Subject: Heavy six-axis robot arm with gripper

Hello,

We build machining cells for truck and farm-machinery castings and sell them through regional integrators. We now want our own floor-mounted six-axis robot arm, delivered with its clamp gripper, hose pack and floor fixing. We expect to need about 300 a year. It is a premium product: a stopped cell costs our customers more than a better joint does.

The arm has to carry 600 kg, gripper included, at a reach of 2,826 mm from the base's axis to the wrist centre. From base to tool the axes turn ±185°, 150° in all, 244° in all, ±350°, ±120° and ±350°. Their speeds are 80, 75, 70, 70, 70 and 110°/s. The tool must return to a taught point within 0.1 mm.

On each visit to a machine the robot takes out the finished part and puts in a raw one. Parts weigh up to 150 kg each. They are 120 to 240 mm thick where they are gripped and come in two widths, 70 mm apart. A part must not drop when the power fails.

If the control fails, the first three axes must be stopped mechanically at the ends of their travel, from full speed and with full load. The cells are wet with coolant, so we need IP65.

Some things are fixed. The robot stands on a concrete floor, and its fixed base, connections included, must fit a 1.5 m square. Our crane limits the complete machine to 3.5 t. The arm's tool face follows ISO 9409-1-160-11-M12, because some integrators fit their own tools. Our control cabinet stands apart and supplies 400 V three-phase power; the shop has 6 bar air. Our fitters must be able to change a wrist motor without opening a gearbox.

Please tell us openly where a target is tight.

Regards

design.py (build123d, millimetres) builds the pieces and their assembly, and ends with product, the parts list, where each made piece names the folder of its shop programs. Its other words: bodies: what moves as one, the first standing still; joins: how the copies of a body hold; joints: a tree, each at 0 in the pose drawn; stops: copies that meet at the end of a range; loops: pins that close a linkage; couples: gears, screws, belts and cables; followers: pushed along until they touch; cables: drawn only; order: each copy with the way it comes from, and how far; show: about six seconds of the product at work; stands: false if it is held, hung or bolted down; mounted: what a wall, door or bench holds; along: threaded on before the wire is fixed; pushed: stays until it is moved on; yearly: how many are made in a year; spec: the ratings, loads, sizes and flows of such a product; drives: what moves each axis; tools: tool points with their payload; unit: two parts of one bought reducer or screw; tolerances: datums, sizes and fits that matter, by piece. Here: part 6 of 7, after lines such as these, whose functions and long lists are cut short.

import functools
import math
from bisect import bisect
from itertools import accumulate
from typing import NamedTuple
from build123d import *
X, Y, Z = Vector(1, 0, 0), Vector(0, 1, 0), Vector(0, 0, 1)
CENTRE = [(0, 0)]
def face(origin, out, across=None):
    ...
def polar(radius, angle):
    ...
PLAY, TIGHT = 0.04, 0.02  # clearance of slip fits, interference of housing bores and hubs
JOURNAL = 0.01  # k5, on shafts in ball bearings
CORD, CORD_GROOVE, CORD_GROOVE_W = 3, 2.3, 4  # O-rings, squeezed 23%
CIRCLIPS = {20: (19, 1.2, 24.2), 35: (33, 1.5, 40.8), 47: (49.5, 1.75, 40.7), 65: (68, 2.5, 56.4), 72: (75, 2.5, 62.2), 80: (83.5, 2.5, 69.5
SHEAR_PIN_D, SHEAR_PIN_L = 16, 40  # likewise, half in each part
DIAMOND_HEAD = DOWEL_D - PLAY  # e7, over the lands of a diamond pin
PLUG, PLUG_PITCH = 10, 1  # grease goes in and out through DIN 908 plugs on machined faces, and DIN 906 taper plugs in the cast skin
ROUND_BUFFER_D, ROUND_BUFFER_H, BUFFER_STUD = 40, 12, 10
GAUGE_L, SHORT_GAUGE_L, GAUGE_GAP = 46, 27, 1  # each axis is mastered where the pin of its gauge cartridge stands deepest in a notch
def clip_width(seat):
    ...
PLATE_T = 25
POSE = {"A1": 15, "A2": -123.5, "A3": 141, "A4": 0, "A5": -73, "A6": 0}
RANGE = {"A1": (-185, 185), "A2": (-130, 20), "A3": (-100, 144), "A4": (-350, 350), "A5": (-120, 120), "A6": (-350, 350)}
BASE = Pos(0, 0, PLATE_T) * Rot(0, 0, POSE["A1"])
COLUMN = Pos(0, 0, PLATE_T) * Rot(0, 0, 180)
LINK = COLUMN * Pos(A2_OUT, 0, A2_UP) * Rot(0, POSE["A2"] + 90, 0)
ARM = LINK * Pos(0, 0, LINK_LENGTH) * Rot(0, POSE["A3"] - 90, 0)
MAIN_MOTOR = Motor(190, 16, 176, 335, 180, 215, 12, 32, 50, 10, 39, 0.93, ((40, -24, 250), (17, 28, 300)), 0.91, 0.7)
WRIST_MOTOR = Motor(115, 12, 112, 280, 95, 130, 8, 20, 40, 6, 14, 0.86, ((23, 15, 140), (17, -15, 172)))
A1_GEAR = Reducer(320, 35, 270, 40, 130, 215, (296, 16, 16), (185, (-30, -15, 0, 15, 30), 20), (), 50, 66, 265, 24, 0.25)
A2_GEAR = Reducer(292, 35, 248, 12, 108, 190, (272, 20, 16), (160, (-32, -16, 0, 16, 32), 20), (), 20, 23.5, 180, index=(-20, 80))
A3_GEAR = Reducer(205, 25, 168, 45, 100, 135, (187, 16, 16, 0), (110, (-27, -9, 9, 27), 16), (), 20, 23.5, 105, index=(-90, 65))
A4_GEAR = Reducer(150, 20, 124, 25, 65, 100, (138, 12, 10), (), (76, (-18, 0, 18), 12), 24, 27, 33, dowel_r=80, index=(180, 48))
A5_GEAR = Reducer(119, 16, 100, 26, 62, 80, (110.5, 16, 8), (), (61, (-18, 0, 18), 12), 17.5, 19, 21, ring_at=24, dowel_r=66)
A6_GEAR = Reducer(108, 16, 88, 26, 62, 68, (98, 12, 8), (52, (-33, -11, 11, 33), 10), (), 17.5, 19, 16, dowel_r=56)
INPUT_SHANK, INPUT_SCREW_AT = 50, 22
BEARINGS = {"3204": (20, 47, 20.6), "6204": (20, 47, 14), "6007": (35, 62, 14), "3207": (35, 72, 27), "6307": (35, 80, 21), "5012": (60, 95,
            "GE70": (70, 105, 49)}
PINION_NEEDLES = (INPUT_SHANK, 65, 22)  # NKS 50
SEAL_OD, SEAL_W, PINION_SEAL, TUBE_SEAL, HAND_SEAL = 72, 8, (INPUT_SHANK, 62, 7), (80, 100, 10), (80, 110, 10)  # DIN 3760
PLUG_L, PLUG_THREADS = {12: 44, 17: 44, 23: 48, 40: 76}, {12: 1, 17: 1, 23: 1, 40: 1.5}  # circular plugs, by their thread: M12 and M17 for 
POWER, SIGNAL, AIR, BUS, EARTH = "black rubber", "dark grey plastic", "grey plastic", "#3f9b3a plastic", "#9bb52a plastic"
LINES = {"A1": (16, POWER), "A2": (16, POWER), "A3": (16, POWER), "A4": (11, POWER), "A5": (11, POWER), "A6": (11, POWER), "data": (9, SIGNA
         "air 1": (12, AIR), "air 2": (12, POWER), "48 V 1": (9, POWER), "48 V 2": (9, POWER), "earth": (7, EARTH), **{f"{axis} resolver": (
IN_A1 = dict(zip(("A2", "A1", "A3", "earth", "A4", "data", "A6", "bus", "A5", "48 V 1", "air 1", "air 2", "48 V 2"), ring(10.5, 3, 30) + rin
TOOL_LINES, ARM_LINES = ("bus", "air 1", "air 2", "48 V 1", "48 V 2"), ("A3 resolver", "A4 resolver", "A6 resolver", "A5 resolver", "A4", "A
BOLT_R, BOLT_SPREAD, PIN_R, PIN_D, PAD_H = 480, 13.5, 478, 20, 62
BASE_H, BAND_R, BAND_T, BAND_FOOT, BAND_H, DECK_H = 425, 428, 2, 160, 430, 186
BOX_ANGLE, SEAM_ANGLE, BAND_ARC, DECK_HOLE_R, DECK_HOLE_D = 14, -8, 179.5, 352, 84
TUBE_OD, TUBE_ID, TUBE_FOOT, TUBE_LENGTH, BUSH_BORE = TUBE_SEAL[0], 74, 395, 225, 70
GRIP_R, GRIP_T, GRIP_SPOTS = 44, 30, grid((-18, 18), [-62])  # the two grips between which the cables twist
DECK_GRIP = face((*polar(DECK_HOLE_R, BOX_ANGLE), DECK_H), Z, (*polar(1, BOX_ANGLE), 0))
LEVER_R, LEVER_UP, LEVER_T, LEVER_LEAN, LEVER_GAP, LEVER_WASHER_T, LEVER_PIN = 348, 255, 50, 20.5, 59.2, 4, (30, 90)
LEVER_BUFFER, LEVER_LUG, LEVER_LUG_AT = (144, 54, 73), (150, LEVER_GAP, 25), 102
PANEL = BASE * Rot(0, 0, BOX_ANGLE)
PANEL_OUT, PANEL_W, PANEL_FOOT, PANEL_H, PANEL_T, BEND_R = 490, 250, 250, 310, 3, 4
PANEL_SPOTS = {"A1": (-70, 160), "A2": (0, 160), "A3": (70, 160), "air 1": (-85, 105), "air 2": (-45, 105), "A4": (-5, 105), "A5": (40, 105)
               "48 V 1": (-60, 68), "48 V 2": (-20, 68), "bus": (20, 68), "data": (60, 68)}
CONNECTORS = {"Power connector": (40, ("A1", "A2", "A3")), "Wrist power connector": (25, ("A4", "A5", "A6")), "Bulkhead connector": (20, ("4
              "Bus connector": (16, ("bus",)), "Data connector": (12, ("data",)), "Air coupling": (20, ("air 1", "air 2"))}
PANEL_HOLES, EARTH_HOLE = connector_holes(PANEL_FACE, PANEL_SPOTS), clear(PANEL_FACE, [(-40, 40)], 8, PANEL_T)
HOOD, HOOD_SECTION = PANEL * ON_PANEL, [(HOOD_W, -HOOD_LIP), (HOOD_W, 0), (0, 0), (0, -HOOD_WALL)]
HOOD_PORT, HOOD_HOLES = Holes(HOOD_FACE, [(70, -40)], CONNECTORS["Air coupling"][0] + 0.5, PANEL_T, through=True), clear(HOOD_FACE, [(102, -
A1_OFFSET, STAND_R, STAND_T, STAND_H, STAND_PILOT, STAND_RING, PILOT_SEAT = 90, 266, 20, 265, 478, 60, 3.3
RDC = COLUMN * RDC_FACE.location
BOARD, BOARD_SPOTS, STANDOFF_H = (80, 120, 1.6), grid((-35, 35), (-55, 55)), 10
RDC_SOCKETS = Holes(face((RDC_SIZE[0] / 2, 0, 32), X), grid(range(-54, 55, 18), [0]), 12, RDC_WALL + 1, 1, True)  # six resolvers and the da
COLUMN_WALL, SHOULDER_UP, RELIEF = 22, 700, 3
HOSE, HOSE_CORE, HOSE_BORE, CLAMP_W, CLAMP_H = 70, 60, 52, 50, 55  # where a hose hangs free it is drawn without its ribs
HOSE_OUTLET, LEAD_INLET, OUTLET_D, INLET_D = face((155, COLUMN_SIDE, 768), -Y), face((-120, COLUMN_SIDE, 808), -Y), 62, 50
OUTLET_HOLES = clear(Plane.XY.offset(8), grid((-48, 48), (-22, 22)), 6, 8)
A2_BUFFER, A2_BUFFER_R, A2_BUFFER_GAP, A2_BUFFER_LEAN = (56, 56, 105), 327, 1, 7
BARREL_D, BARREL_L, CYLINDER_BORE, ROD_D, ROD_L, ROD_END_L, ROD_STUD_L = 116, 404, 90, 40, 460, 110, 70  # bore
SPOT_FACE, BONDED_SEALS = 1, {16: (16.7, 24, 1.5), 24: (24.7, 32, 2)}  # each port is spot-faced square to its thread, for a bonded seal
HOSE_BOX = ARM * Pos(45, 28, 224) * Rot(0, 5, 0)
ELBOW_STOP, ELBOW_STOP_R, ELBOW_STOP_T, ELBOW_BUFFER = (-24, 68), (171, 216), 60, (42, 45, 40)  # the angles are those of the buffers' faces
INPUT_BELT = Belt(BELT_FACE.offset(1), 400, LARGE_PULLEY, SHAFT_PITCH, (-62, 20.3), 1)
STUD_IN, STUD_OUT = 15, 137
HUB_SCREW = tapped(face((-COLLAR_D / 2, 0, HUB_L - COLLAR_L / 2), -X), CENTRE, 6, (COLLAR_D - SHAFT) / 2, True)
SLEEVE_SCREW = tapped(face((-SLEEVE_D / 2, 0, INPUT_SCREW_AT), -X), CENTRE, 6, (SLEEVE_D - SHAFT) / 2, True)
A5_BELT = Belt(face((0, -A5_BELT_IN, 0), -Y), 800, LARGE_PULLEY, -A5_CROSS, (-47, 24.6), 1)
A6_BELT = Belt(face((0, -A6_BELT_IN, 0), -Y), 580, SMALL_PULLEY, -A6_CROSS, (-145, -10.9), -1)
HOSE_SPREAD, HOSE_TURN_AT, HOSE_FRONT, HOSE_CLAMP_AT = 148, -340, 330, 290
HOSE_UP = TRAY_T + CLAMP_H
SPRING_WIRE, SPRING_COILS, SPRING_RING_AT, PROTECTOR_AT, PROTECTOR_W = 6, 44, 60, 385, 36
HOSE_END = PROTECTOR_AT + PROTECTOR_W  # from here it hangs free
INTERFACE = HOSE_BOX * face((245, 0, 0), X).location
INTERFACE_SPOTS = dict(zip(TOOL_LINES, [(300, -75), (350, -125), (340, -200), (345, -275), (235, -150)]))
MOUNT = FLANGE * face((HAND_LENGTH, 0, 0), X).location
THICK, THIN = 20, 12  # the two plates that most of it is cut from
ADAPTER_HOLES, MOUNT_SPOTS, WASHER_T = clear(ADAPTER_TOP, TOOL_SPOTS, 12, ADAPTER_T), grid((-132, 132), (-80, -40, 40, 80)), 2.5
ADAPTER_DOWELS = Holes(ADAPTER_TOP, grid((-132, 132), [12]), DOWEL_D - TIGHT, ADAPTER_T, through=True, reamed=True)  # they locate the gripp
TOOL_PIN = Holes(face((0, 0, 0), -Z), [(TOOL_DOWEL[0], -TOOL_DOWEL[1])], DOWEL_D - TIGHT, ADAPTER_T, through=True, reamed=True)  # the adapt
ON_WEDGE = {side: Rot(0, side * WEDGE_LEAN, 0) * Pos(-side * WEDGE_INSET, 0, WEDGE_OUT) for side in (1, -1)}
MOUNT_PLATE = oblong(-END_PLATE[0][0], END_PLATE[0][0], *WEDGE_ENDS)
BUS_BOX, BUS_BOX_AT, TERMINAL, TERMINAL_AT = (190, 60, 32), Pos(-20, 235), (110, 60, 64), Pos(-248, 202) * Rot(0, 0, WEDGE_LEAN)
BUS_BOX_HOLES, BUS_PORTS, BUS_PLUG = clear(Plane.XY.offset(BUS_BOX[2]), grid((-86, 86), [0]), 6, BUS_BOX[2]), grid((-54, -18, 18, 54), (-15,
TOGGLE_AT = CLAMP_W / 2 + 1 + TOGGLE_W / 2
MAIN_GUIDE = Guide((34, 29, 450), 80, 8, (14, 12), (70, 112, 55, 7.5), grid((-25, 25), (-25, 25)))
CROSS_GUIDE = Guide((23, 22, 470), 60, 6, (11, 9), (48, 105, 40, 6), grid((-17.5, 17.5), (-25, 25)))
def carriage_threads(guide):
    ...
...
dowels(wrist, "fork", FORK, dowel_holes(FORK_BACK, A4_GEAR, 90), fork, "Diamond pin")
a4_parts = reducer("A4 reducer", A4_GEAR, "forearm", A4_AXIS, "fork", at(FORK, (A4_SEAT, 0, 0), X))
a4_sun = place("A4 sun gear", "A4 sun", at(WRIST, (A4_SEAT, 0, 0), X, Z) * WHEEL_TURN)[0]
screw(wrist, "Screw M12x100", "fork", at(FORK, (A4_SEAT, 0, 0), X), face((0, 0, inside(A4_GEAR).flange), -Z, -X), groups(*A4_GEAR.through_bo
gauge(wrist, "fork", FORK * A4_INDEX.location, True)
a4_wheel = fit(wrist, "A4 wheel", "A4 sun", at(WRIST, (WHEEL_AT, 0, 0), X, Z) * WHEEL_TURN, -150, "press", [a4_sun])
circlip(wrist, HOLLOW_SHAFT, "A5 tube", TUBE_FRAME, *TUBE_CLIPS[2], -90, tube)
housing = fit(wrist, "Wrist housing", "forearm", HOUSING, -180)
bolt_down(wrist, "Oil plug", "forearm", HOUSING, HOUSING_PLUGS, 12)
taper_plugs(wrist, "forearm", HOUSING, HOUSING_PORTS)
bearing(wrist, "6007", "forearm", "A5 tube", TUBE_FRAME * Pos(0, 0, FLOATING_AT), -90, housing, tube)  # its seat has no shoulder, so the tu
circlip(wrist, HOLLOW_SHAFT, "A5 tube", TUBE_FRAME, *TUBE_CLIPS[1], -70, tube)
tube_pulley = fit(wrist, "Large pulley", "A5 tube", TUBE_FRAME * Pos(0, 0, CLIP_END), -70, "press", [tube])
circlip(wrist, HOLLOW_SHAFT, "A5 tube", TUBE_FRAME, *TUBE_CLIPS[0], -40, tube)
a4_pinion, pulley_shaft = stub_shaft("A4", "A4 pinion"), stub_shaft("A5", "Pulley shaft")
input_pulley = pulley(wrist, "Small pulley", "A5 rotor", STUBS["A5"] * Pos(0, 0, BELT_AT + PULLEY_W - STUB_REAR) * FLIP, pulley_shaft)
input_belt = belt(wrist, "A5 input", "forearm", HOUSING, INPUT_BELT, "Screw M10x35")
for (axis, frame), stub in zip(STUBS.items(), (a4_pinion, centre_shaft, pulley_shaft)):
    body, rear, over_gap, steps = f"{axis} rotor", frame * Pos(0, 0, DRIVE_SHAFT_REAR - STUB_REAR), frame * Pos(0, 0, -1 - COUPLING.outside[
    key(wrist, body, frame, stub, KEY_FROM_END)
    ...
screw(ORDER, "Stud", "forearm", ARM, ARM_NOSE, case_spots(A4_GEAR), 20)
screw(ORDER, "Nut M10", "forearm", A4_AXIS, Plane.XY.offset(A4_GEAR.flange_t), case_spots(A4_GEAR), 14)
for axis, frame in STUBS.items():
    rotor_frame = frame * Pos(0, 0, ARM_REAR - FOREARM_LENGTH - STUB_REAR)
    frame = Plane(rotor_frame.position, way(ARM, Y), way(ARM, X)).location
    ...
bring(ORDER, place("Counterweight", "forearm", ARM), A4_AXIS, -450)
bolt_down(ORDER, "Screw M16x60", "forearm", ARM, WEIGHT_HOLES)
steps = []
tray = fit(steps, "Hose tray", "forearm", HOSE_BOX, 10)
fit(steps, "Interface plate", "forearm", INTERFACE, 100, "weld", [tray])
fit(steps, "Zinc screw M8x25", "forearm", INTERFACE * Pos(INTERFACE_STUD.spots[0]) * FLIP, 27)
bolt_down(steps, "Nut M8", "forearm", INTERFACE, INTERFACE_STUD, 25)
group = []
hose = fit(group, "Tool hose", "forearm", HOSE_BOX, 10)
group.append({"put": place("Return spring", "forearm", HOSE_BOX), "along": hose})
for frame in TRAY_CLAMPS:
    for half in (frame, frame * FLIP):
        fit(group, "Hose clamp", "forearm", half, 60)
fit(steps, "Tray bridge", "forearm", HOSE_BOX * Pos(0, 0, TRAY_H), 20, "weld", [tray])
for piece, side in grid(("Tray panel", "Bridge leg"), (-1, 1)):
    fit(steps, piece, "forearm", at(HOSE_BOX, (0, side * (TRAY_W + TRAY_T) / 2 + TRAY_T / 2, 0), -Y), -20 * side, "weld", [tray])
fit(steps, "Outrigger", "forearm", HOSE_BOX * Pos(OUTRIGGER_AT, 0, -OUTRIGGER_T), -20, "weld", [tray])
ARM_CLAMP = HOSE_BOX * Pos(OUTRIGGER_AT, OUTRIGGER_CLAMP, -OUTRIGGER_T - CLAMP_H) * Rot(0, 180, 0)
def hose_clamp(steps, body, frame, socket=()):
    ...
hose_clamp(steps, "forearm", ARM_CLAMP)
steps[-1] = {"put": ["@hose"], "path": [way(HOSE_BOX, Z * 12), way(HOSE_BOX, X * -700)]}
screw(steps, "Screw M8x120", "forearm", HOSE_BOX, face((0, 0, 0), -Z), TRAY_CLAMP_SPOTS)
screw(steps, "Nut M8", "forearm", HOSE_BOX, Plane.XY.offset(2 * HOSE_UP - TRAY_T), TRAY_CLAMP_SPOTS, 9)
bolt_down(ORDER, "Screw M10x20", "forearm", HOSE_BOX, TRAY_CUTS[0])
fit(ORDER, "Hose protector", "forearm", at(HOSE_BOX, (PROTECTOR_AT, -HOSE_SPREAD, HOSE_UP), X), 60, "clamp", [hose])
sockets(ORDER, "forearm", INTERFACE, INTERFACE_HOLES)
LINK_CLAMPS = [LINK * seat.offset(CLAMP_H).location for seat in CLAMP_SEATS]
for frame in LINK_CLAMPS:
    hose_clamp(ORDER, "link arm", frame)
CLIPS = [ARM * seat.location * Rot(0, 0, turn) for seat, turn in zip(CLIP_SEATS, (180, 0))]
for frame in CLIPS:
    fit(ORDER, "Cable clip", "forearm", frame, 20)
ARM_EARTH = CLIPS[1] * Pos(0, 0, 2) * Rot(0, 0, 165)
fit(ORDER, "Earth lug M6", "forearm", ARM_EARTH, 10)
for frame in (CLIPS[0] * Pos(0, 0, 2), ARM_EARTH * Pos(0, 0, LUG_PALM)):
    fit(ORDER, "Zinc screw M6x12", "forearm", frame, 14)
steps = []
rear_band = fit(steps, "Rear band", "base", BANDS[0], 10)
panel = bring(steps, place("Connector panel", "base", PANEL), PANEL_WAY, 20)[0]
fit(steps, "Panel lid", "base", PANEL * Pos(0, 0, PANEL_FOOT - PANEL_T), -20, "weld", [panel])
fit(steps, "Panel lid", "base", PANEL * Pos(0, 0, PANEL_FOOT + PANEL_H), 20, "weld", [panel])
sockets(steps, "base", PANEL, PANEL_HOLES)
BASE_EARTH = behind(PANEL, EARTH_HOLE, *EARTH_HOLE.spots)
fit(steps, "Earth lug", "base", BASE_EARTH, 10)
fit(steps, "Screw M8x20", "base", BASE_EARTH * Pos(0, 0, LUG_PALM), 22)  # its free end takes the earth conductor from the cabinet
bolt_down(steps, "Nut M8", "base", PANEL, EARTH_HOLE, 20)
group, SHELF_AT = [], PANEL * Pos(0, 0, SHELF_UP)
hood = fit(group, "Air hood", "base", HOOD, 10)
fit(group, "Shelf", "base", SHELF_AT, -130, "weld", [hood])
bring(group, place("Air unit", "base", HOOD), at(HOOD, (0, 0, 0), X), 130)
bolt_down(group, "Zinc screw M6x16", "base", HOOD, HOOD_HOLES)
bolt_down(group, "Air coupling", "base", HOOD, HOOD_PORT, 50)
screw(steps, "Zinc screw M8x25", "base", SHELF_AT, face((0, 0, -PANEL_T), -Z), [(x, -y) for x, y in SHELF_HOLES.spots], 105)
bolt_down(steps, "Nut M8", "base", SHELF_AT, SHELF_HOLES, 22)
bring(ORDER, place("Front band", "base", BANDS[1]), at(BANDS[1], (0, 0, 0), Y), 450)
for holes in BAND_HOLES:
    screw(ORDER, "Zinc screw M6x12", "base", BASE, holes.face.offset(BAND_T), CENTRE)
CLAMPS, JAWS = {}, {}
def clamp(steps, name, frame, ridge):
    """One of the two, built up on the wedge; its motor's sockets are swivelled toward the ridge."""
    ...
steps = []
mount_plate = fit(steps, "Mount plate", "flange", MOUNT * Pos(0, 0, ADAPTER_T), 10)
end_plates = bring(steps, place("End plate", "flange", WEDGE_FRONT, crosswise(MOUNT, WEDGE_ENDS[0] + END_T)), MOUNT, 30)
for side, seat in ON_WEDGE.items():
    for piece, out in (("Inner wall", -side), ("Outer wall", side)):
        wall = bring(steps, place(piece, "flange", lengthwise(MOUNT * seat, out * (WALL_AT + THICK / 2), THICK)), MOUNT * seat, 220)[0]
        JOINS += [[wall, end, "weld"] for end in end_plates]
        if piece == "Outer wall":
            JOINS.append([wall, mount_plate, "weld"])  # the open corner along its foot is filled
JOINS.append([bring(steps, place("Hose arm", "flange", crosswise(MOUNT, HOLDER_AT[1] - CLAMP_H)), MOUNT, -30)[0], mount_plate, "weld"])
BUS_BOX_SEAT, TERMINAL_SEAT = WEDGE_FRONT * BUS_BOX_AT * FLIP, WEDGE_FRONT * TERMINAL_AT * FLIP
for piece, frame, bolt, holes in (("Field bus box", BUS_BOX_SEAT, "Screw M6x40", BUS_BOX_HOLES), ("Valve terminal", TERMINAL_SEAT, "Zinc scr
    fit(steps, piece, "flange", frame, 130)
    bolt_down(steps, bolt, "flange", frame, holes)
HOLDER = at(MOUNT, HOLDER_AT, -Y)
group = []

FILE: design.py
hose_socket = fit(group, "Hose socket", "flange", at(HOLDER, (0, 0, 0), -Y), 10)
TOGGLE = at(HOLDER, (0, TOGGLE_AT, CLAMP_H), -Z, -X)
fit(group, "Toggle clamp", "flange", TOGGLE, 25, "clamp", [hose_socket])
group[-1]["from"] = way(HOLDER, Y)
hose_clamp(steps, "flange", HOLDER * FLIP, group)
screw(steps, "Screw M8x20", "flange", TOGGLE, face((0, 0, -THIN), -Z), CENTRE)
for number, (side, seat) in enumerate(ON_WEDGE.items(), 1):
    clamp(steps, f"clamp {number}", MOUNT * seat, -side)
group = []
adapter = fit(group, "Adapter", "flange", MOUNT, 10)
dowels(group, "flange", MOUNT, TOOL_PIN, adapter, "Diamond pin")
fit_group(ORDER, "adapter", group, MOUNT, 30)
dowels(ORDER, "flange", MOUNT, ADAPTER_DOWELS, adapter)
bolt_down(ORDER, "Screw with washer M12x40", "flange", MOUNT, ADAPTER_HOLES)
fit_group(ORDER, "gripper", steps, MOUNT, 150)
screw(ORDER, "Screw with washer M12x40", "flange", MOUNT, face((0, 0, 0), -Z), MOUNT_SPOTS)
one_by_one(ORDER, outward(MOUNT, 120))


# ======== Cables and hoses

CABLES = []


def on(body, frame, *corners):
    return [(body, Vector(point(frame, *corner))) for corner in corners]


def hang(d, finish, stations):
    """A cable through stations of (body, place, heading)."""
    CABLES.append({"d": d, "finish": finish, "through": [[body, [round(v, 2) for v in spot], [round(v, 4) for v in heading]] for body, spot, heading in stations]})


def passing(body, frame, heading, *spots):
    return [(body, point(frame, *spot), way(frame, Vector(heading).normalized())) for spot in spots]


def clamped(body, frame):
    return passing(body, frame, Y, (0, -CLAMP_W / 2, 0), (0, CLAMP_W / 2, 0))


def lay(d, finish, *stretches):
    """A cable along straight lines through corners, each rounded as widely as its neighbours allow."""
    bodies, spots = zip(*(corner for stretch in stretches for corner in stretch))
    legs = [b - a for a, b in zip(spots, spots[1:])]
    ways = [leg.normalized() for leg in legs]
    turns = [0, *(math.tan(math.radians(a.get_angle(b)) / 2) for a, b in zip(ways, ways[1:])), 0]
    stations = [(bodies[0], spots[0], ways[0])]
    for k in range(1, len(legs)):
        if turns[k] < 0.005:
            stations.append((bodies[k], spots[k], ways[k]))
            continue
        radius = min(legs[i].length / (turns[i] + turns[i + 1]) for i in (k - 1, k))
        crown = spots[k] + (ways[k] - ways[k - 1]).normalized() * radius * (math.hypot(1, turns[k]) - 1)
        stations += [(bodies[k], spots[k] - ways[k - 1] * radius * turns[k], ways[k - 1]), (bodies[k], crown, (ways[k - 1] + ways[k]).normalized()),
                     (bodies[k], spots[k] + ways[k] * radius * turns[k], ways[k])]
    stations.append((bodies[-1], spots[-1], ways[-1]))
    hang(d, finish, [a for a, b in zip(stations, stations[1:]) if (a[1] - b[1]).length > 2] + stations[-1:])


def into_plug(axis, body, which, straight):
    size, mouth = MOTORS[axis]["sockets"][which]
    return on(body, mouth, (0, 0, PLUG_L[size] + straight), (0, 0, PLUG_L[size]))


def through_base(name, rise):
    """From the grip on the deck, under it, and up the bushed tube to the grip in the column: a free metre takes the twist of A1."""
    x, y = IN_A1[name]
    low = 70 - 1.2 * x
    return [*on("base", BASE * DECK_GRIP.location, (x, y, GRIP_T + 45), (x, y, GRIP_T), (x, y, 0), (x, y, low - DECK_H)), *on("base", COLUMN, (x, y, low), (x, y, DECK_H)),
            *on("column", COLUMN_GRIP, (x, y, 0), (x, y, GRIP_T)), *on("column", COLUMN, (x, y, rise))]


def lay_from_panel(name, rise, *onward):
    across, up = PANEL_SPOTS[name]
    lay(*LINES[name], on("base", PANEL, *((out, across, PANEL_FOOT + up) for out in (PANEL_OUT - 42, DECK_HOLE_R + IN_A1[name][0]))), through_base(name, rise), *onward)


def packed(core, names, radius):
    """Lines side by side round the thickest."""
    ds = [LINES[name][0] for name in names]
    return {core: (0, 0), **{name: polar(radius, 360 * (end - d / 2) / sum(ds)) for name, d, end in zip(names, ds, accumulate(ds))}}


IN_HOSE, IN_CLIP = packed("A3", (*TOOL_LINES, *ARM_LINES, "earth"), 19.5), packed("A3", (*ARM_LINES, "earth"), 15)  # they fill half of the hose's bore


def into_outlet(name):
    x, z = IN_HOSE[name]
    return on("column", COLUMN * HOSE_OUTLET.location, (x, z, -88 - x), (x, z, OUTLET_HOLES.depth))

def from_box(k):
    """From a plug on the resolver box through the grommet."""
    along, (x, z) = RDC_SOCKETS.spots[k][0], polar(12, 360 * k / 7 - 110)
    return [*on("column", RDC * RDC_MOUTHS.location, (along, 0, PLUG_L[12]), (along, 0, PLUG_L[12] + 20)),
            *on("column", COLUMN * LEAD_INLET.location, (x, z, 40), (x, z, 4), (x, z, -COLUMN_WALL), (x, z, -62))]


HOSE_MOUTH = at(ARM, (192, -50, 165), (-68, 120, 25), (120, 68, 0))


def from_hose(name):
    return on("forearm", HOSE_MOUTH, (*IN_HOSE[name], 0), (*IN_HOSE[name], 25))


def along_forearm(name):
    y, z = IN_CLIP[name]
    front, rear = ((ARM.inverse() * clip * CLIP_EYE.location).position + (0, y, z) for clip in CLIPS)
    return from_hose(name) + on("forearm", ARM, front + X * 62, front - X * 8, (-110, rear.Y, front.Z - 20), rear + X * 40, rear - X * 8)


lay_from_panel("A1", 790, on("column", COLUMN, (-95, -75, 810), (-165, 10, 860)), into_plug("A1", "column", 0, 70))
lay_from_panel("A2", 825, on("column", COLUMN, (105, -55, 838), (230, 70, 850)), into_plug("A2", "column", 0, 95))
lay_from_panel("data", 770, from_box(0)[::-1])
lay(*LINES["A1 resolver"], from_box(5), on("column", COLUMN, (-190, -20, 900), (-185, 110, 950)), into_plug("A1", "column", 1, 90))
lay(*LINES["A2 resolver"], from_box(6), on("column", COLUMN, (105, -65, 880), (240, 90, 890)), into_plug("A2", "column", 1, 50))
for k, name in enumerate(ARM_LINES[:4], 1):
    lay(*LINES[name], from_box(k), into_outlet(name))
for name in ("A3", *ARM_LINES[4:], *TOOL_LINES):
    lay_from_panel(name, 790 + IN_HOSE[name][1], into_outlet(name))
# The link arm's hose bows out over each axis, so its free length hardly changes as the axis turns
hang(HOSE_CORE, "black plastic", [
    *passing("column", COLUMN * HOSE_OUTLET.location, Z, (0, 0, OUTLET_HOLES.depth), (0, 0, CLAMP_W)), *passing("column", COLUMN, (8, -2.5, 6), (330, -460, 870)),
    *passing("link arm", LINK, (1.3, 0.2, 10), (20, -490, 185)), *clamped("link arm", LINK_CLAMPS[0]), *clamped("link arm", LINK_CLAMPS[1]),
    *passing("link arm", LINK, (3.6, -1.5, 9.2), (-18, -640, 1097)), *passing("forearm", ARM, (4.3, 6.8, 6), (136, -551, 98)),
    *clamped("forearm", ARM_CLAMP), *passing("forearm", HOSE_MOUTH, Z, (0, 0, 0))])
for k, (axis, which) in enumerate((axis, which) for axis in ("A4", "A6", "A5") for which in (0, 1)):
    name, level = axis + " resolver" * which, (ARM.inverse() * MOTORS[axis]["sockets"][which][1]).position.Z
    y, z = IN_CLIP[name]
    lay(*LINES[name], along_forearm(name), on("forearm", ARM, (-262, 100 + y, 62 + z), (-325 + 6 * k, 96, level), (-385, 92, level)), into_plug(axis, "forearm", which, 18))
lay(*LINES["A3"], along_forearm("A3")[:4], on("forearm", ARM, (-117, 94, 160)), into_plug("A3", "forearm", 0, 75))
lay(*LINES["A3 resolver"], along_forearm("A3 resolver")[:4], on("forearm", ARM, (-165, 130, 150), (-165, 200, -160)), into_plug("A3", "forearm", 1, 55))
TIE = at(HOSE_BOX, (525, 215, 5), (0, -3, 4))
for k, (name, (across, up)) in enumerate(INTERFACE_SPOTS.items()):
    x, y = polar(12, 72 * k)
    lay(*LINES[name], from_hose(name), on("forearm", ARM, (185 + IN_HOSE[name][0], 140, 180 + IN_HOSE[name][1])),
        on("forearm", INTERFACE, (across, up, -135 - 8 * k), (across, up, PANEL_T - 42)))
    lay(*LINES[name], on("forearm", INTERFACE, (across, up, PANEL_T + 62), (across, up, 235 + 18 * k)), on("forearm", TIE, (x, y, -30), (x, y, 30)),
        on("forearm", HOSE_BOX, (HOSE_FRONT + 170, HOSE_SPREAD + x, HOSE_UP + y), *((along, side * (HOSE_SPREAD + x), HOSE_UP + y) for along, side in
           ((HOSE_FRONT, 1), (HOSE_TURN_AT - HOSE_SPREAD - x, 1), (HOSE_TURN_AT - HOSE_SPREAD - x, -1), (HOSE_END, -1)))))
lay(HOSE_CORE, "black plastic", on("forearm", HOSE_BOX, (HOSE_END, -HOSE_SPREAD, HOSE_UP), (HOSE_END + 54, -HOSE_SPREAD, HOSE_UP)), on("flange", HOLDER, (0, -175, 0), (0, -25, 0), (0, 45, 0)))
_, spot, heading = next(station for station in CABLES[-1]["through"] if station[0] == "flange")
fit(ORDER, "Wear ring", "flange", Plane(spot, z_dir=heading).offset(-PROTECTOR_W / 2), PROTECTOR_W)
ORDER.append({"put": place("Cable strap", "forearm", TIE * Pos(0, 0, -10)), "in_place": "tied"})


def into_box(port, out):
    return on("flange", BUS_BOX_SEAT, *((*BUS_PORTS[port], BUS_BOX[2] + BUS_PLUG[1] + rise) for rise in (out, 0)))


def into_terminal(along, out):
    """Into the side that looks away from the slide plate."""
    return on("flange", TERMINAL_SEAT, *((along, TERMINAL[1] / 2 + rise, TERMINAL[2] / 2) for rise in (out, 0)))


for name, (x, z), corners, end in (("air 1", (-15, 6), [], into_terminal(-45, 70)), ("air 2", (-4, -12), [], into_terminal(45, 60)),
                                   ("48 V 1", (0, 6), [(-50, 300, 150)], into_box(3, 62)), ("48 V 2", (13, -10), [(-10, 300, 150)], into_box(5, 62)),
                                   ("bus", (15, 8), [(70, 215, 100), (165, 205, 160), (130, 290, 225)], into_box(7, 45))):
    lay(*LINES[name], on("flange", HOLDER, (x, 45, z), (x, 115, z)), on("flange", MOUNT, *corners), end)
lay(7, BUS, into_box(1, 30)[::-1], on("flange", MOUNT, (-135, 266, 240)), on("flange", TERMINAL_SEAT, (TERMINAL[0] / 2 + 30, 0, 40), (TERMINAL[0] / 2, 0, 40)))
for name, power, bus in zip(CLAMPS, (6, 0), (4, 2)):
    lay(*LINES["48 V 1"], into_box(power, 55)[::-1], into_plug(name, "flange", 0, 70))
    lay(7, BUS, into_box(bus, 75)[::-1], into_plug(name, "flange", 1, 130))
for side, along, corners in ((1, 9, [(-60, 196, 62), (120, 196, 20)]), (-1, -9, [(-207, 200, 60)])):  # along the mount plate's edges to each beam
    edge = side * (MOUNT_PLATE[1][0] + 14)
    lay(12, POWER, into_terminal(along, 60 + 30 * side)[::-1], on("flange", MOUNT, *corners, (edge, 200, 6), (edge, BEAM_AT, 6)),
        on("flange", MOUNT * ON_WEDGE[side], (0, BEAM_AT, -130), (0, BEAM_AT, 0), (0, BEAM_AT, BEAM[2] - 20)))
for pair in JAWS.values():
    for aside in (-1, 1):
        lay(4, AIR, on("flange", pair["frame"], (2.2, 2.2 * aside, -20), (2.2, 2.2 * aside, AIR_CYLINDER[2] / 2), (AIR_CYLINDER_AT, 8 * aside, AIR_CYLINDER[2] / 2)))
for name, d, out, start in (("air 1", 12, 70, on("base", HOOD * HOOD_PORT.face.location, *((*HOOD_PORT.spots[0], rise) for rise in (62, 112))) + on("base", HOOD, (75, -112, -205), (160, 25, -225))),
                            ("air 2", 10, 95, on("base", HOOD * AIR_OUTLET.location, (0, 0, 34), (0, 0, 142)))):
    across, up = PANEL_SPOTS[name]
    lay(d, POWER, start, on("base", PANEL, *((PANEL_OUT + 62 + rise, across, PANEL_FOOT + up) for rise in (out, 0))))
lay(*LINES["earth"], on("base", BASE_EARTH * LUG_MOUTH.location, (0, 0, 0), (0, 0, 36)), on("base", PANEL, (DECK_HOLE_R + IN_A1["earth"][0], 0, PANEL_FOOT + EARTH_HOLE.spots[0][1])), through_base("earth", 755),
    on("column", COLUMN, (120, -55, 740)), on("column", COLUMN_EARTH * LUG_MOUTH.location, (0, 0, 70), (0, 0, 0)))
lay(*LINES["earth"], on("column", ONWARD_EARTH * LUG_MOUTH.location, (0, 0, 0), (0, 0, 60)), into_outlet("earth"))
lay(*LINES["earth"], along_forearm("earth"), on("forearm", ARM, (-300, 120, 35)), on("forearm", ARM_EARTH * LUG_MOUTH.location, (0, 0, 70), (0, 0, 0)))

# ======== Parts list

ORANGE, BLACK, YELLOW = "#f2600c paint", "#1b1b1d paint", "#e3b505 paint"

SCREWS = sorted(piece for piece in PLACES if piece.startswith("Screw M"))
# The reducers run in grease; their torques are those at 15 rpm.
TORQUE = {"A1": 9000, "A2": 14700, "A3": 8000, "A4": 2450, "A5": 2300, "A6": 1225}
RATIO = {"A1": 257, "A2": 360, "A3": 270, "A4": 57, "A5": 201, "A6": 171}
A1_STAGE = A1_GEAR.sun_r / A2_GEAR.sun_r  # the pinion's share of it
REDUCERS = {f"{axis} reducer": (gear, f"cycloidal reducer, {RATIO[axis]} to 1, {TORQUE[axis]} N m, with its seals")
            for axis, gear in zip(RATIO, (A1_GEAR, A2_GEAR, A3_GEAR, A4_GEAR, A5_GEAR, A6_GEAR))}
AIR_CYLINDER_NAME = "compact air cylinder with end stops and piloted check valves, bore 25, stroke 40, 10 bar"
CLAMP_MOTOR_NAME = "servo motor 48 V 10 A with built-in drive, brake and encoder, 4 N m, 6 at peak, 1000 rpm, 90 flange"
ROLLER_NAME = "belt tension roller 36 x 28 on sealed needle bearings, with eccentric hub for M10"
MOTOR_NAMES = {"Main motor": (MAIN_MOTOR, "AC servo motor 400 V 8.2 kW, 48 N m at stall, 190 flange, with shaft seal, 24 V brake, resolver and thermistor"),
               "Wrist motor": (WRIST_MOTOR, "AC servo motor 400 V 4 kW, 18 N m at stall, 115 flange, with shaft seal, 24 V brake, resolver and thermistor")}
BEARING_NAMES = {"5012": "sealed double-row roller bearing NNF 5012, 60 x 95 x 46, 245 kN static",
                 "GE70": "sealed maintenance-free spherical plain bearing GE 70 UK-2RS, 70 x 105 x 49, 880 kN",
                 "3207": "double-row angular contact ball bearing 3207-2RS, 35 x 72 x 27, 40 kN",
                 "1014": "cylindrical roller bearing NU 1014, 70 x 110 x 20"}


def made(material, finish, *names):
    return {name: {"folder": name.lower().replace(" ", "_"), "material": material, "finish": finish} for name in names}


def bought(name, material, finish, grams, *threads, **more):
    return {"bought": name, "material": material, "finish": finish, "grams": round(grams, 1), **({"threads": list(threads)} if threads else {}), **more}


def thread(male, d, pitch, start, end, frame=Plane.XY):
    return {"male": male, "d": d, "pitch": pitch, "from": point(frame, 0, 0, start), "to": point(frame, 0, 0, end)}


def threads_of(cuts):
    return [thread(False, cut.d, cut.pitch, 0, -cut.depth, cut.face.location * Pos(spot)) for cut in cuts for spot in cut.spots]


def reducer_pieces(name, gear, sold_as):
    def part(share, finish, *threads):
        return bought(sold_as, "alloy steel", finish, 1000 * gear.kg * share, *threads)
    return {f"{name} case": part(0.38, ORANGE, *threads_of(case_threads(gear))), f"{name} carrier": part(0.335, "grey steel", *threads_of(carrier_threads(gear))),
            f"{name} crank": part(0.018, "bright steel"), f"{name} disc": part(0.077, "bright steel"), f"{name} bearing": part(0.038, "bright steel"),
            f"{name} seal": bought(sold_as, "rubber FKM", "black rubber", gear.kg), f"{name} O-ring": bought(sold_as, "rubber FKM", "black rubber", 0.08 * gear.body_r)}


def motor_pieces(name, kind, sold_as):
    shares = {"housing": ("aluminium", BLACK, 0.2), "stator": ("electrical steel", "copper", 0.42), "rotor": ("steel", "bright steel", 0.22),
              "bearing": ("bearing steel", "bright steel", 0.012), "brake": ("steel", "blackened steel", 0.126), "resolver": ("steel", "brass", 0.01)}
    return {**{f"{name} {part}": bought(sold_as, material, finish, 1000 * kind.kg * share) for part, (material, finish, share) in shares.items()},
            **{f"{name} socket M{size}": bought(sold_as, "zinc", BLACK, size ** 2 / 6, thread(True, size, PLUG_THREADS[size], 0, -10, socket_mouth(size))) for size, _, _ in kind.sockets}}


PIECES = {
    **made("ductile iron", ORANGE, "Base", "Column", "Stop bar", "Link arm", "Forearm", "Wrist housing", "Fork", "Hand"),
    **made("cast iron", "#2a2a2d paint", "Counterweight"),
    **made("aluminium A356", ORANGE, "Motor stand", "Belt cover"),
    **made("mild steel S235", "#b9b3a8 paint", "Floor plate"),
    **made("structural steel S355", ORANGE, "Lever foot", "Lever cheek", "Lever lug", "Stop lever", "Stop dog", "Elbow stop"),
    **made("steel DC01", BLACK, "Front band", "Rear band", "Connector panel", "Panel lid", "Air hood", "Hose tray", "Tray bridge", "Tray panel", "Bridge leg", "Interface plate"),
    **made("mild steel S235", BLACK, "Shelf", "Outrigger"),
    **made("structural steel S355", BLACK, "Cylinder eye", "Rod eye", "Cylinder foot", "Barrel", "Manifold"),
    **made("structural steel S355", "blackened steel", "Cable tube"),
    **made("steel C45", "chrome", "Piston rod"),
    **made("steel C45", "blackened steel", "Gland", "Piston", "Pivot spacer", "Rod spacer", "Coupling", "Cartridge", "Roller post", "Long spacer", "Mastering post"),
    **made("alloy steel 42CrMo4", "blackened steel", "Drive shaft", "Pulley shaft", "A5 cross shaft", "A6 cross shaft", "Pivot pin", "Clevis pin", "Trunnion", "A5 tube", "Tool flange"),
    **made("case-hardening steel 16MnCr5", "bright steel", "A4 pinion", "A4 wheel", "Centre shaft", "A6 idler shaft"),
    **made("aluminium 6061-T6", BLACK, "Wrist cap"),
    **made("aluminium 6061-T6", "aluminium", "Resolver box", "A5 lid"),
    **made("aluminium 5052-H32", "aluminium", "Resolver box lid"),
    **made("FR4", "green plastic", "Resolver board"),
    **made("PA6-GF30", "black plastic", "Hose clamp"),
    **{piece: entry for name, unit in REDUCERS.items() for piece, entry in reducer_pieces(name, *unit).items()},
    **{piece: entry for name, unit in MOTOR_NAMES.items() for piece, entry in motor_pieces(name, *unit).items()},
    **{f"{axis} input gear": bought(REDUCERS[f"{axis} reducer"][1], "alloy steel", "bright steel", grams, *threads_of([INPUT_SCREW])) for axis, grams in (("A1", 3950), ("A2", 580), ("A3", 1470))},
    **{piece: bought(REDUCERS[unit][1], "alloy steel", "bright steel", grams)
       for piece, unit, grams in (("A1 centre gear", "A1 reducer", 2900), ("A4 sun gear", "A4 reducer", 400), ("A5 sun gear", "A5 reducer", 245), ("A6 sun gear", "A6 reducer", 1590))},
    **{f"Bearing {size} {side} ring": bought(BEARING_NAMES.get(size, f"ball bearing {size}-2RS, {bore} x {outside} x {width}"), "bearing steel", "bright steel",
                                             share * (outside ** 2 - bore ** 2) * width)
       for size, (bore, outside, width) in BEARINGS.items() for side, share in (("inner", 0.0015), ("outer", 0.003))},
    "Needle bearing": bought("needle bearing HK 2016-2RS, 20 x 26 x 16", "bearing steel", "bright steel", 16),
    "Mitre gear": bought("hardened mitre gear, module 2.5, 26 teeth, bore 20 with keyway", "alloy steel", "bright steel", 330),
    "Hollow mitre gear": bought("hardened mitre gear, module 2.5, 26 teeth, bore 35 with flat", "alloy steel", "bright steel", 215),
    "Small pulley": bought("timing pulley 5MGT, 28 teeth, 25 mm belt, bore 20 with keyway", "steel", "blackened steel", 225),
    "Flanged pulley": bought("timing pulley 5MGT, 28 teeth, 25 mm belt, flanged, bore 20 with keyway", "steel", "blackened steel", 235),
    "Large pulley": bought("timing pulley 5MGT, 35 teeth, 25 mm belt, flanged, bore 35 with flat", "steel", "blackened steel", 280),
    "Recessed pulley": bought("timing pulley 5MGT, 35 teeth, 25 mm belt, flanged, bore 35 with flat, recess 47 x 4", "steel", "blackened steel", 255),
    **{piece: bought(f"timing belt 5MGT, 25 wide, endless, {kind.length} long, oil-proof, with carbon cords", "rubber", "black rubber", 0.08 * kind.length, flexible=True)
       for piece, kind in (("A5 input belt", INPUT_BELT), ("A5 side belt", A5_BELT), ("A6 side belt", A6_BELT))},
    "Roller hub": bought(ROLLER_NAME, "bearing steel", "bright steel", 95),
    "Roller": bought(ROLLER_NAME, "bearing steel", "bright steel", 100),

    **{f"Circlip {seat}": bought(f"{'retaining ring for shafts DIN 471' if root < seat else 'retaining ring for bores DIN 472'} {seat} x {thickness:g}, groove {root:g} x {clip_width(seat):g}",
                                 "spring steel", "blackened spring steel", 0.0057 * abs(root ** 2 - edge ** 2) * thickness) for seat, (root, thickness, edge) in CIRCLIPS.items()},
    **{f"Shim {bore}": bought(f"pack of shim rings DIN 988 {bore} x {outside}, 0.1 to 0.5, 1 thick", "spring steel", "bright steel", grams) for bore, outside, grams in ((20, 28, 2.4), (35, 45, 4.9))},
    "Coupling hub": bought("hub of a curved-tooth coupling, 100 N m, bore 20 with keyway and set screw thread", "steel", "blackened steel", 155, *threads_of([HUB_SCREW])),
    "Coupling sleeve": bought("plug-in sleeve of a curved-tooth coupling, 100 N m, bore 20 with keyway", "steel", "blackened steel", 780, *threads_of([SLEEVE_SCREW])),
    "End cap": bought("sealing end cap 47 x 4, NBR on steel", "rubber NBR", "black rubber", 12),
    "Pinion bearing": bought("needle bearing NKS 50, 50 x 65 x 22, 48 kN", "bearing steel", "bright steel", 165),
    **{name: bought(f"mastering gauge cartridge M10 x 1 x {length}, with sprung pin and cap", "steel", "zinc steel", 0.6 * length + 8, thread(True, PLUG, PLUG_PITCH, 0, length))
       for name, length in (("Gauge cartridge", GAUGE_L), ("Short gauge cartridge", SHORT_GAUGE_L))},
    "Key": bought("parallel key DIN 6885 A 6 x 6 x 18", "steel", "bright steel", 4.7),
    **{piece: bought("rotary shaft seal {} x {} x {}, type AS, FKM".format(*sizes), "rubber FKM", "black rubber", grams)
       for piece, sizes, grams in (("Tube seal", TUBE_SEAL, 55), ("Pinion seal", PINION_SEAL, 16), ("Hand seal", HAND_SEAL, 85))},
    "Input seal": bought("rotary shaft seal 50 x 72 x 8, type AS, FKM", "rubber FKM", "black rubber", 35),
    "Rod seal": bought("rod seal 40 x 50 x 8, polyurethane with anti-extrusion ring, 500 bar", "TPU", "#1f5fd0 plastic", 7),
    "Piston seal": bought("piston seal 90 x 80 x 8, polyurethane with anti-extrusion ring, 500 bar", "TPU", "#1f5fd0 plastic", 14),
    "Wiper": bought("wiper seal 40 x 48 x 6, polyurethane", "TPU", "#1f5fd0 plastic", 5),
    **{piece: bought(f"slit {kind} ring for {seat}, filled PTFE", "PTFE", "brown plastic", grams, flexible=True)
       for piece, kind, seat, grams in (("Piston guide ring", "guide", "bore 90, 15 x 1.5", 18), ("Rod guide ring", "guide", "rod 40, 15 x 1.5", 9),
                                        ("Gland back-up ring", "back-up", "bore 90, 2.3 x 1.4", 2), ("Piston back-up ring", "back-up", "rod 40, 2.3 x 1.4", 1))},
    "Piston O-ring": {"bought": "ORING 40x3"},
    "Gland O-ring": {"bought": "ORING 85x3"},
    "Stand O-ring": {"bought": "ORING 60x3"},
    "Lid O-ring": {"bought": "ORING 173x3"},
    "Breather": bought("breather filter M10 x 1 with cap", "brass", YELLOW, 30, thread(True, PLUG, PLUG_PITCH, 0, -8)),
    "Accumulator": bought("diaphragm accumulator 2.5 l, 330 bar, with burst disc, M24 x 2", "steel", BLACK, 9500, thread(True, 24, 2, 0, -18)),
    "Pressure gauge": bought("back-entry pressure gauge 50, 400 bar, M16 x 1.5", "stainless steel", "dark grey paint", 160, thread(True, 16, 1.5, 0, -12)),
    "Filling coupling": bought("test coupling M16 x 1.5 with check valve and cap, 630 bar", "steel", "zinc steel", 80, thread(True, 16, 1.5, 0, -12)),
    "Manifold plug": bought("hexagon screw plug M16 x 1.5, 400 bar", "steel", "zinc steel", 45, thread(True, 16, 1.5, 0, -12)),
    **{f"Bonded seal M{size}": bought("bonded seal M{}, {:g} x {:g} x {:g}, nitrile, 400 bar".format(size, *sizes), "steel", "zinc steel", size ** 2 / 120) for size, sizes in BONDED_SEALS.items()},
    **{piece: bought("screw plug DIN 908 M10 x 1 with seal", "steel", finish, 6, thread(True, PLUG, PLUG_PITCH, 0, -8)) for piece, finish in (("Oil plug", "zinc steel"), ("Painted oil plug", ORANGE))},
    "Taper plug": bought("taper screw plug DIN 906 M10 x 1, coated with sealant", "steel", "zinc steel", 4, thread(True, PLUG, PLUG_PITCH, 0, -8)),
    "Rod stud": bought("stud M24 x 2 x 70, class 10.9", "alloy steel", "blackened steel", 225, thread(True, 24, 2, -ROD_STUD_L / 2, ROD_STUD_L / 2)),
    "Eye bolt": bought("swivelling eye bolt M20, grade 10, 2,300 kg in any direction", "alloy steel", "zinc steel", 450, thread(True, 20, 2.5, 0, -30)),  # two carry the robot: 1,650 kg on a sling at 30 degrees
    "Buffer": bought("round stop buffer 50 x 36, steel core 46 x 33 in a polyurethane skin, 250 kN", "steel", "white plastic", 405),
    "A2 crash buffer": bought("crash element {} x {} x {}, pre-crushed aluminium honeycomb of 58 MPa between steel plates of 5 and 10, 176 kN over 60, 10500 J".format(*A2_BUFFER), "aluminium", ORANGE, 595),
    **{piece: bought("buffer 40 x 12, polyurethane, with M8 stud", "polyurethane", "black plastic", 35, thread(True, 8, 1.25, 0, -BUFFER_STUD)) for piece in ("Round buffer", "Jaw pad")},
    **{piece: bought("crash element {} x {} x {}, pre-crushed aluminium honeycomb of 58 MPa on a steel plate, {}".format(*size, rating), "aluminium", "aluminium", grams)
       for piece, size, rating, grams in (("A1 crash buffer", LEVER_BUFFER, "445 kN over 45", 760), ("A3 crash buffer", ELBOW_BUFFER, "104 kN over 24", 130))},
    "Lever pin": bought("hardened dowel pin ISO 8735 30 x 90", "alloy steel", "bright steel", 485),
    "Shear pin": bought("hardened dowel pin ISO 8734 16 x 40", "alloy steel", "bright steel", 62),
    "Washer M30": bought("plain washer 31 x 56 x 4", "steel", "zinc steel", 54),
    "Hole plug": bought("push-in plug for hole 18", "LDPE", "white plastic", 2),
    "Tail screw M16x20": {"bought": "ISO4762 M16x20", "finish": "zinc steel"},
    "Screw with washer M12x40": bought("socket cap screw M12 x 40, class 10.9, with captive hardened washer", "alloy steel", "blackened steel", 56, thread(True, 12, 1.75, 0, WASHER_T - 40)),
    "Anchor": bought("resin anchor M20 with nut and washer, drawn down to the floor", "steel", "zinc steel", 260),
    "Locating pin": {"bought": "ISO2338 20x80", "finish": "bright steel"},
    "Bolt M24x90": {"bought": "ISO4017 M24x90", "finish": "zinc steel"},
    "Washer M24": {"bought": "ISO7089 M24", "finish": "zinc steel"},
    "Nut M8": {"bought": "ISO4032 M8"},
    "Set screw M6x8": {"bought": "ISO4026 M6x8"},
    "Stop screw M16x45": {"bought": "ISO4762 M16x45", "finish": ORANGE},
    "Skirt screw M10x16": {"bought": "ISO4762 M10x16", "finish": ORANGE},
    **{piece: {"bought": "ISO4762 " + piece.split()[1]} for piece in SCREWS},
    "Screw M12x100": {"bought": "ISO4762 M12x100 class 12.9"},
    **{piece: {"bought": "ISO4762 " + piece.split()[2], "finish": "zinc steel"} for piece in PLACES if piece.startswith("Zinc screw")},
    "Standoff": bought("hexagon standoff M3 x 10, male and female", "brass", "brass", 2, thread(True, 3, 0.5, 0, -5), thread(False, 3, 0.5, STANDOFF_H, 3)),
    "Socket M12": bought("panel socket M12, 8 poles, IP67, with leads and a keyed board plug", "brass", "nickel", 20, thread(True, 12, 1, 0, -7), thread(True, 12, 1, 14, 4)),
    **{f"Plug M{size}": bought(f"keyed circular plug M{size}, {rating}, IP67", "brass", "nickel", grams, thread(False, size, PLUG_THREADS[size], 0, -10))
       for size, rating, grams in ((12, "30 V 2 A", 25), (17, "12 poles, 60 V 3 A", 55), (23, "630 V 30 A", 110), (40, "630 V 75 A", 420))},

    **{piece: bought(f"keyed bulkhead connector M{CONNECTORS[piece][0]} x 1.5 with its plug, {rating}, IP67 on both sides", "brass", "nickel", grams, thread(True, CONNECTORS[piece][0], 1.5, 0, -16))
       for piece, rating, grams in (("Power connector", "6 poles, 630 V 75 A", 620), ("Wrist power connector", "6 poles, 630 V 30 A", 270), ("Bulkhead connector", "4 poles, 60 V 10 A", 190),
                                    ("Bus connector", "5 poles, 60 V 4 A", 120), ("Data connector", "8 poles, 30 V 2 A", 70))},
    **{f"Lock nut M{size}": bought(f"lock nut M{size} x 1.5", "brass", "nickel", 0.6 * size, thread(False, size, 1.5, 0, 5)) for size, _ in CONNECTORS.values()},
    "Tube bush": bought("bell-mouthed end bush for tube 80 x 3", "PA6", "black plastic", 22),
    "Cable grip": bought("split strain relief block with inserts for 13 lines", "PA6", "black plastic", 190),
    "Grommet": bought("cable grommet for hole 50", "rubber EPDM", "black rubber", 28),
    "Hose flange": bought("flanged fitting for corrugated hose 70", "PA6", "black plastic", 110),
    "Cable clip": bought("lined P-clip 44", "steel", "zinc steel", 35),
    "Cable strap": bought("hook-and-loop cable strap 20 wide", "fabric", "black plastic", 3),
    "Wear ring": bought("protector ring for hose 70, a two-part clip, grey", "TPU", "dark grey plastic", 150),
    "Hose socket": bought("slit end socket with trumpet for corrugated hose 70", "PA6", "dark grey plastic", 310),
    "Toggle clamp": bought("pipe clip 70 with toggle latch and M8 foot", "stainless steel", "bright steel", 220, thread(False, 8, 1.25, 0, 14)),
    "Earth lug": bought("bare ring terminal 16 mm2, M8", "copper, tinned", "tin", 4.5),
    "Earth lug M6": bought("bare ring terminal 16 mm2, M6", "copper, tinned", "tin", 4.5),
    "Air coupling": bought("bulkhead quick coupling M20 x 1.5 for 12 mm air line, 16 bar", "brass", "nickel", 190, thread(True, CONNECTORS["Air coupling"][0], 1.5, 0, -16)),
    "Air unit": bought("air service unit G1/2, 10 bar, with filter, shut-off valve, gauge and fittings", "aluminium", "aluminium", 950, *threads_of(AIR_UNIT_THREADS)),
    "Tool hose": bought("corrugated polyamide hose 70, with split spring ring", "PA6", "black plastic", 1100),
    "Hose protector": bought("protector ring for hose 70, a two-part clip", "TPU", "#1f5fd0 plastic", 150),
    "Return spring": bought("hose return spring, wire 6, 90 outside, 44 coils, 1900 free", "spring steel", "grey steel", 1550),
    "Stud": bought("stud bolt M10 x 152, class 10.9", "alloy steel", "blackened steel", 93, thread(True, 10, 1.5, 0, -STUD_IN), thread(True, 10, 1.5, STUD_OUT - 26, STUD_OUT)),
    "Nut M10": {"bought": "ISO4032 M10"},
    **made("aluminium 6061-T6", YELLOW, "Mount plate", "End plate", "Inner wall", "Outer wall", "Hose arm", "Beam", "Beam cap", "Motor plate", "Gusset"),
    **made("aluminium 6061-T6", BLACK, "Adapter", "Slide plate", "Yoke", "Slide bridge", "Jaw foot", "Jaw lug", "Jaw floor", "Inner cheek", "Outer cheek",
           "Finger foot", "Finger cheek", "Finger bar"),
    **made("aluminium 6061-T6", "aluminium", "Slide block", "Slot bar", "Work stop", "Driver block"),
    **{f"{kind} {part}": bought(sold_as, "bearing steel", "bright steel", grams, *threads_of(cuts))
       for kind, guide, sold_as, rail_grams, carriage_grams in (("Main", MAIN_GUIDE, "profile rail and carriage 35, tall, 450 long, 49 kN", 2830, 1450),
                                                                ("Cross", CROSS_GUIDE, "profile rail and carriage 25, tall and long, 470 long, 32 kN", 1510, 690))
       for part, grams, cuts in (("rail", rail_grams, []), ("carriage", carriage_grams, [carriage_threads(guide)]))},
    "Stop pin": bought("hardened stop pin 16 x 20, with M8 stud and key socket", "steel", "zinc steel", 34, thread(True, 8, 1.25, 0, -12)),
    **{piece: bought("ball screw 20 x 5, 390 long, 14 kN, with flanged nut and fixed bearing block", "bearing steel", "bright steel", grams)
       for piece, grams in (("Ball screw", 860), ("Ball nut", 280), ("Thrust block", 1050))},
    "Spindle coupling": bought("jaw coupling 40 x 42, 17 N m, bores 15 and 19 with keyways and set screws", "aluminium", "aluminium", 130, *threads_of(COUPLING_SCREWS)),
    "Clamp motor": bought(CLAMP_MOTOR_NAME, "aluminium", "#2a2a2d paint", 750 * CLAMP_MOTOR.kg),
    "Clamp motor shaft": bought(CLAMP_MOTOR_NAME, "steel", "bright steel", 250 * CLAMP_MOTOR.kg),
    **{f"Clamp motor socket M{size}": bought(CLAMP_MOTOR_NAME, "zinc", "nickel", size ** 2 / 6, thread(True, size, PLUG_THREADS[size], 0, -10, socket_mouth(size)))
       for size, _, _ in CLAMP_MOTOR.sockets},
    "Air cylinder": bought(AIR_CYLINDER_NAME, "aluminium", "aluminium", 290),
    "Air piston": bought(AIR_CYLINDER_NAME, "steel", "bright steel", 80, *threads_of([AIR_ROD_THREAD])),
    "Valve terminal": bought("valve terminal 24 V 6 W with field bus node, four 5/3 valves, 8 bar", "aluminium", "aluminium", 900),
    "Field bus box": bought("field bus box with its eight plugs, 2 x 48 V 10 A, 24 V 1 A output, IP67", "zinc", BLACK, 750),
    "Diamond pin": bought(f"hardened diamond locating pin 12 x 30, head {DIAMOND_HEAD:g}", "alloy steel", "bright steel", 22),
    "Dowel": bought("hardened dowel pin ISO 8734 12 x 30", "alloy steel", "bright steel", 26),
}


def copies(piece, part):
    return [place * part for place in PLACES[piece]]


def hinge(name, on, moves, frame, direction=Z):
    limits = {"range": [end - POSE[name] for end in RANGE[name]]} if name in RANGE else {}
    return {"name": name, "type": "hinge", "on": on, "moves": moves, "at": point(frame, 0, 0, 0), "axis": way(frame, direction), **limits}


def slide(name, on, frame, direction, ends):
    return {"name": name, "type": "slide", "on": on, "moves": name, "at": point(frame, 0, 0, 0), "axis": way(frame, direction), "range": list(ends)}


def drive(axis, rated, peak, speed, **coupled):
    return {"joint": axis, "by": [MOTORS[axis]["stator"], MOTORS[axis]["rotor"]], "rated": rated, "peak": peak, "speed": speed, "brake": True, **coupled}


if __name__ == "__main__":
    assembly = Compound(children=[
        *copies("Floor plate", make_floor_plate()),  # Floor plate
        *copies("Base", make_base()),  # Base
        *copies("A1 reducer case", make_reducer_case(A1_GEAR)),  # A1 reducer case
        *copies("A1 reducer carrier", make_reducer_carrier(A1_GEAR)),  # A1 reducer carrier
        *copies("A1 reducer crank", make_reducer_crank(A1_GEAR)),  # A1 reducer crank
        *copies("A1 reducer disc", make_reducer_disc(A1_GEAR)),  # A1 reducer disc
        *copies("A1 reducer bearing", make_reducer_bearing(A1_GEAR)),  # A1 reducer bearing
        *copies("A1 reducer seal", make_reducer_seal(A1_GEAR)),  # A1 reducer seal
        *copies("A1 reducer O-ring", make_o_ring(2 * (A1_GEAR.body_r - CORD_GROOVE))),  # A1 reducer O-ring
        *copies("A1 centre gear", make_sun_gear(A1_GEAR, 6 - A1_GEAR.back, 2 * A1_GEAR.sun_r, TUBE_OD + 3)),  # A1 centre gear
        *copies("Screw M20x60", make_cap_screw(20, 60)),  # Screw M20x60
        *copies("Cable tube", make_cable_tube()),  # Cable tube
        *copies("Tube bush", make_tube_bush()),  # Tube bush
        *copies("Lever foot", make_lever_foot()),  # Lever foot
        *copies("Lever cheek", make_lever_cheek()),  # Lever cheek
        *copies("Lever lug", make_lever_lug()),  # Lever lug
        *copies("A1 crash buffer", make_crash_buffer(LEVER_BUFFER)),  # A1 crash buffer
        *copies("Round buffer", make_round_buffer()),  # Round buffer
        *copies("Stop lever", make_stop_lever()),  # Stop lever
        *copies("Washer M30", make_ring(31, 56, LEVER_WASHER_T)),  # Washer M30
        *copies("Lever pin", make_dowel(*LEVER_PIN)),  # Lever pin
        *copies("Shear pin", make_dowel(SHEAR_PIN_D + JOURNAL, SHEAR_PIN_L)),  # Shear pin
        *copies("Mastering post", make_mastering_post()),  # Mastering post
        *copies("Locating pin", make_fitting([(PIN_D, 0, 80)])),  # Locating pin
        *copies("Screw M20x50", make_cap_screw(20, 50)),  # Screw M20x50
        *copies("Washer M24", make_ring(25, 44, 4)),  # Washer M24
        *copies("Bolt M24x90", make_fitting([(24, -90, 0)], (36, 0, 15))),  # Bolt M24x90
        *copies("Anchor", make_fitting([(20, -PLATE_T, 34), (44, 0, 4)], (30, 4, 22))),  # Anchor
        *copies("Cable grip", make_cable_grip()),  # Cable grip
        *copies("Screw M10x45", make_cap_screw(10, 45)),  # Screw M10x45
        *copies("Motor stand", make_motor_stand()),  # Motor stand
        *copies("Tube seal", make_ring(*TUBE_SEAL)),  # Tube seal
        *copies("Pinion seal", make_ring(*PINION_SEAL)),  # Pinion seal
        *copies("Pinion bearing", make_ring(INPUT_SHANK + PLAY, *PINION_NEEDLES[1:])),  # Pinion bearing
        *copies("Circlip 65", make_circlip(65)),  # Circlip 65
        *copies("Screw M8x30", make_cap_screw(8, 30)),  # Screw M8x30
        *copies("Oil plug", make_fitting([(PLUG, -8, 0), (14, 0, 3)], socket=5)),  # Oil plug
        *copies("Painted oil plug", make_fitting([(PLUG, -8, 0), (14, 0, 3)], socket=5)),  # Painted oil plug
        *copies("Taper plug", make_fitting([(PLUG, -8, 0)], socket=5)),  # Taper plug
        *copies("Earth lug", make_earth_lug(8)),  # Earth lug
        *copies("Earth lug M6", make_earth_lug(6)),  # Earth lug M6
        *copies("Long spacer", make_long_spacer()),  # Long spacer
        *copies("Screw M10x120", make_cap_screw(10, 120)),  # Screw M10x120
        *copies("Column", make_column()),  # Column
        *copies("Stop dog", make_stop_dog()),  # Stop dog
        *copies("Screw M16x60", make_cap_screw(16, 60)),  # Screw M16x60
        *copies("Stand O-ring", make_o_ring(STAND_RING)),  # Stand O-ring
        *copies("Main motor housing", make_motor_housing(MAIN_MOTOR)),  # Main motor housing
        *copies("Main motor rotor", make_motor_rotor(MAIN_MOTOR)),  # Main motor rotor
        *copies("Main motor stator", make_motor_stator(MAIN_MOTOR)),  # Main motor stator
        *copies("Main motor bearing", make_motor_ring(MAIN_MOTOR, "front")),  # Main motor bearing
        *copies("Main motor brake", make_motor_ring(MAIN_MOTOR, "brake")),  # Main motor brake
        *copies("Main motor resolver", make_motor_ring(MAIN_MOTOR, "resolver")),  # Main motor resolver
        *copies("Main motor socket M40", make_motor_socket(40)),  # Main motor socket M40
        *copies("Main motor socket M17", make_motor_socket(17)),  # Main motor socket M17
        *copies("A1 input gear", make_input_gear(A1_GEAR, STAND_H)),  # A1 input gear
        *copies("Set screw M6x8", make_set_screw()),  # Set screw M6x8
        *copies("Zinc screw M12x35", make_cap_screw(12, 35)),  # Zinc screw M12x35
        *copies("Plug M40", make_plug(40)),  # Plug M40
        *copies("Plug M23", make_plug(23)),  # Plug M23
        *copies("Plug M17", make_plug(17)),  # Plug M17
        *copies("Gauge cartridge", make_gauge(GAUGE_L)),  # Gauge cartridge
        *copies("Hole plug", make_fitting([(18.1, -6, 0), (22, 0, 1.5)])),  # Hole plug
        *copies("Tail screw M16x20", make_cap_screw(16, 20)),  # Tail screw M16x20
        *copies("Skirt screw M10x16", make_cap_screw(10, 16)),  # Skirt screw M10x16
        *copies("Grommet", make_fitting([(INLET_D, -COLUMN_WALL - 2, 0), (INLET_D + 10, 0, 4)], bore=INLET_D - 10)),  # Grommet
        *copies("Hose flange", make_hose_flange()),  # Hose flange
        *copies("Screw M6x20", make_cap_screw(6, 20)),  # Screw M6x20
        *copies("Resolver box", make_resolver_box()),  # Resolver box
        *copies("Screw M5x16", make_cap_screw(5, 16)),  # Screw M5x16
        *copies("Standoff", make_standoff()),  # Standoff
        *copies("Resolver board", make_resolver_board()),  # Resolver board
        *copies("Screw M3x6", make_cap_screw(3, 6)),  # Screw M3x6
        *copies("Socket M12", make_fitting([(12, -7, 14)], (14, 0, 4))),  # Socket M12
        *copies("Plug M12", make_plug(12)),  # Plug M12
        *copies("Resolver box lid", make_resolver_box_lid()),  # Resolver box lid
        *copies("Screw M4x10", make_cap_screw(4, 10)),  # Screw M4x10
        *copies("A2 reducer case", make_reducer_case(A2_GEAR)),  # A2 reducer case
        *copies("A2 reducer carrier", make_reducer_carrier(A2_GEAR)),  # A2 reducer carrier
        *copies("A2 reducer crank", make_reducer_crank(A2_GEAR)),  # A2 reducer crank
        *copies("A2 reducer disc", make_reducer_disc(A2_GEAR)),  # A2 reducer disc
        *copies("A2 reducer bearing", make_reducer_bearing(A2_GEAR)),  # A2 reducer bearing
        *copies("A2 reducer seal", make_reducer_seal(A2_GEAR)),  # A2 reducer seal
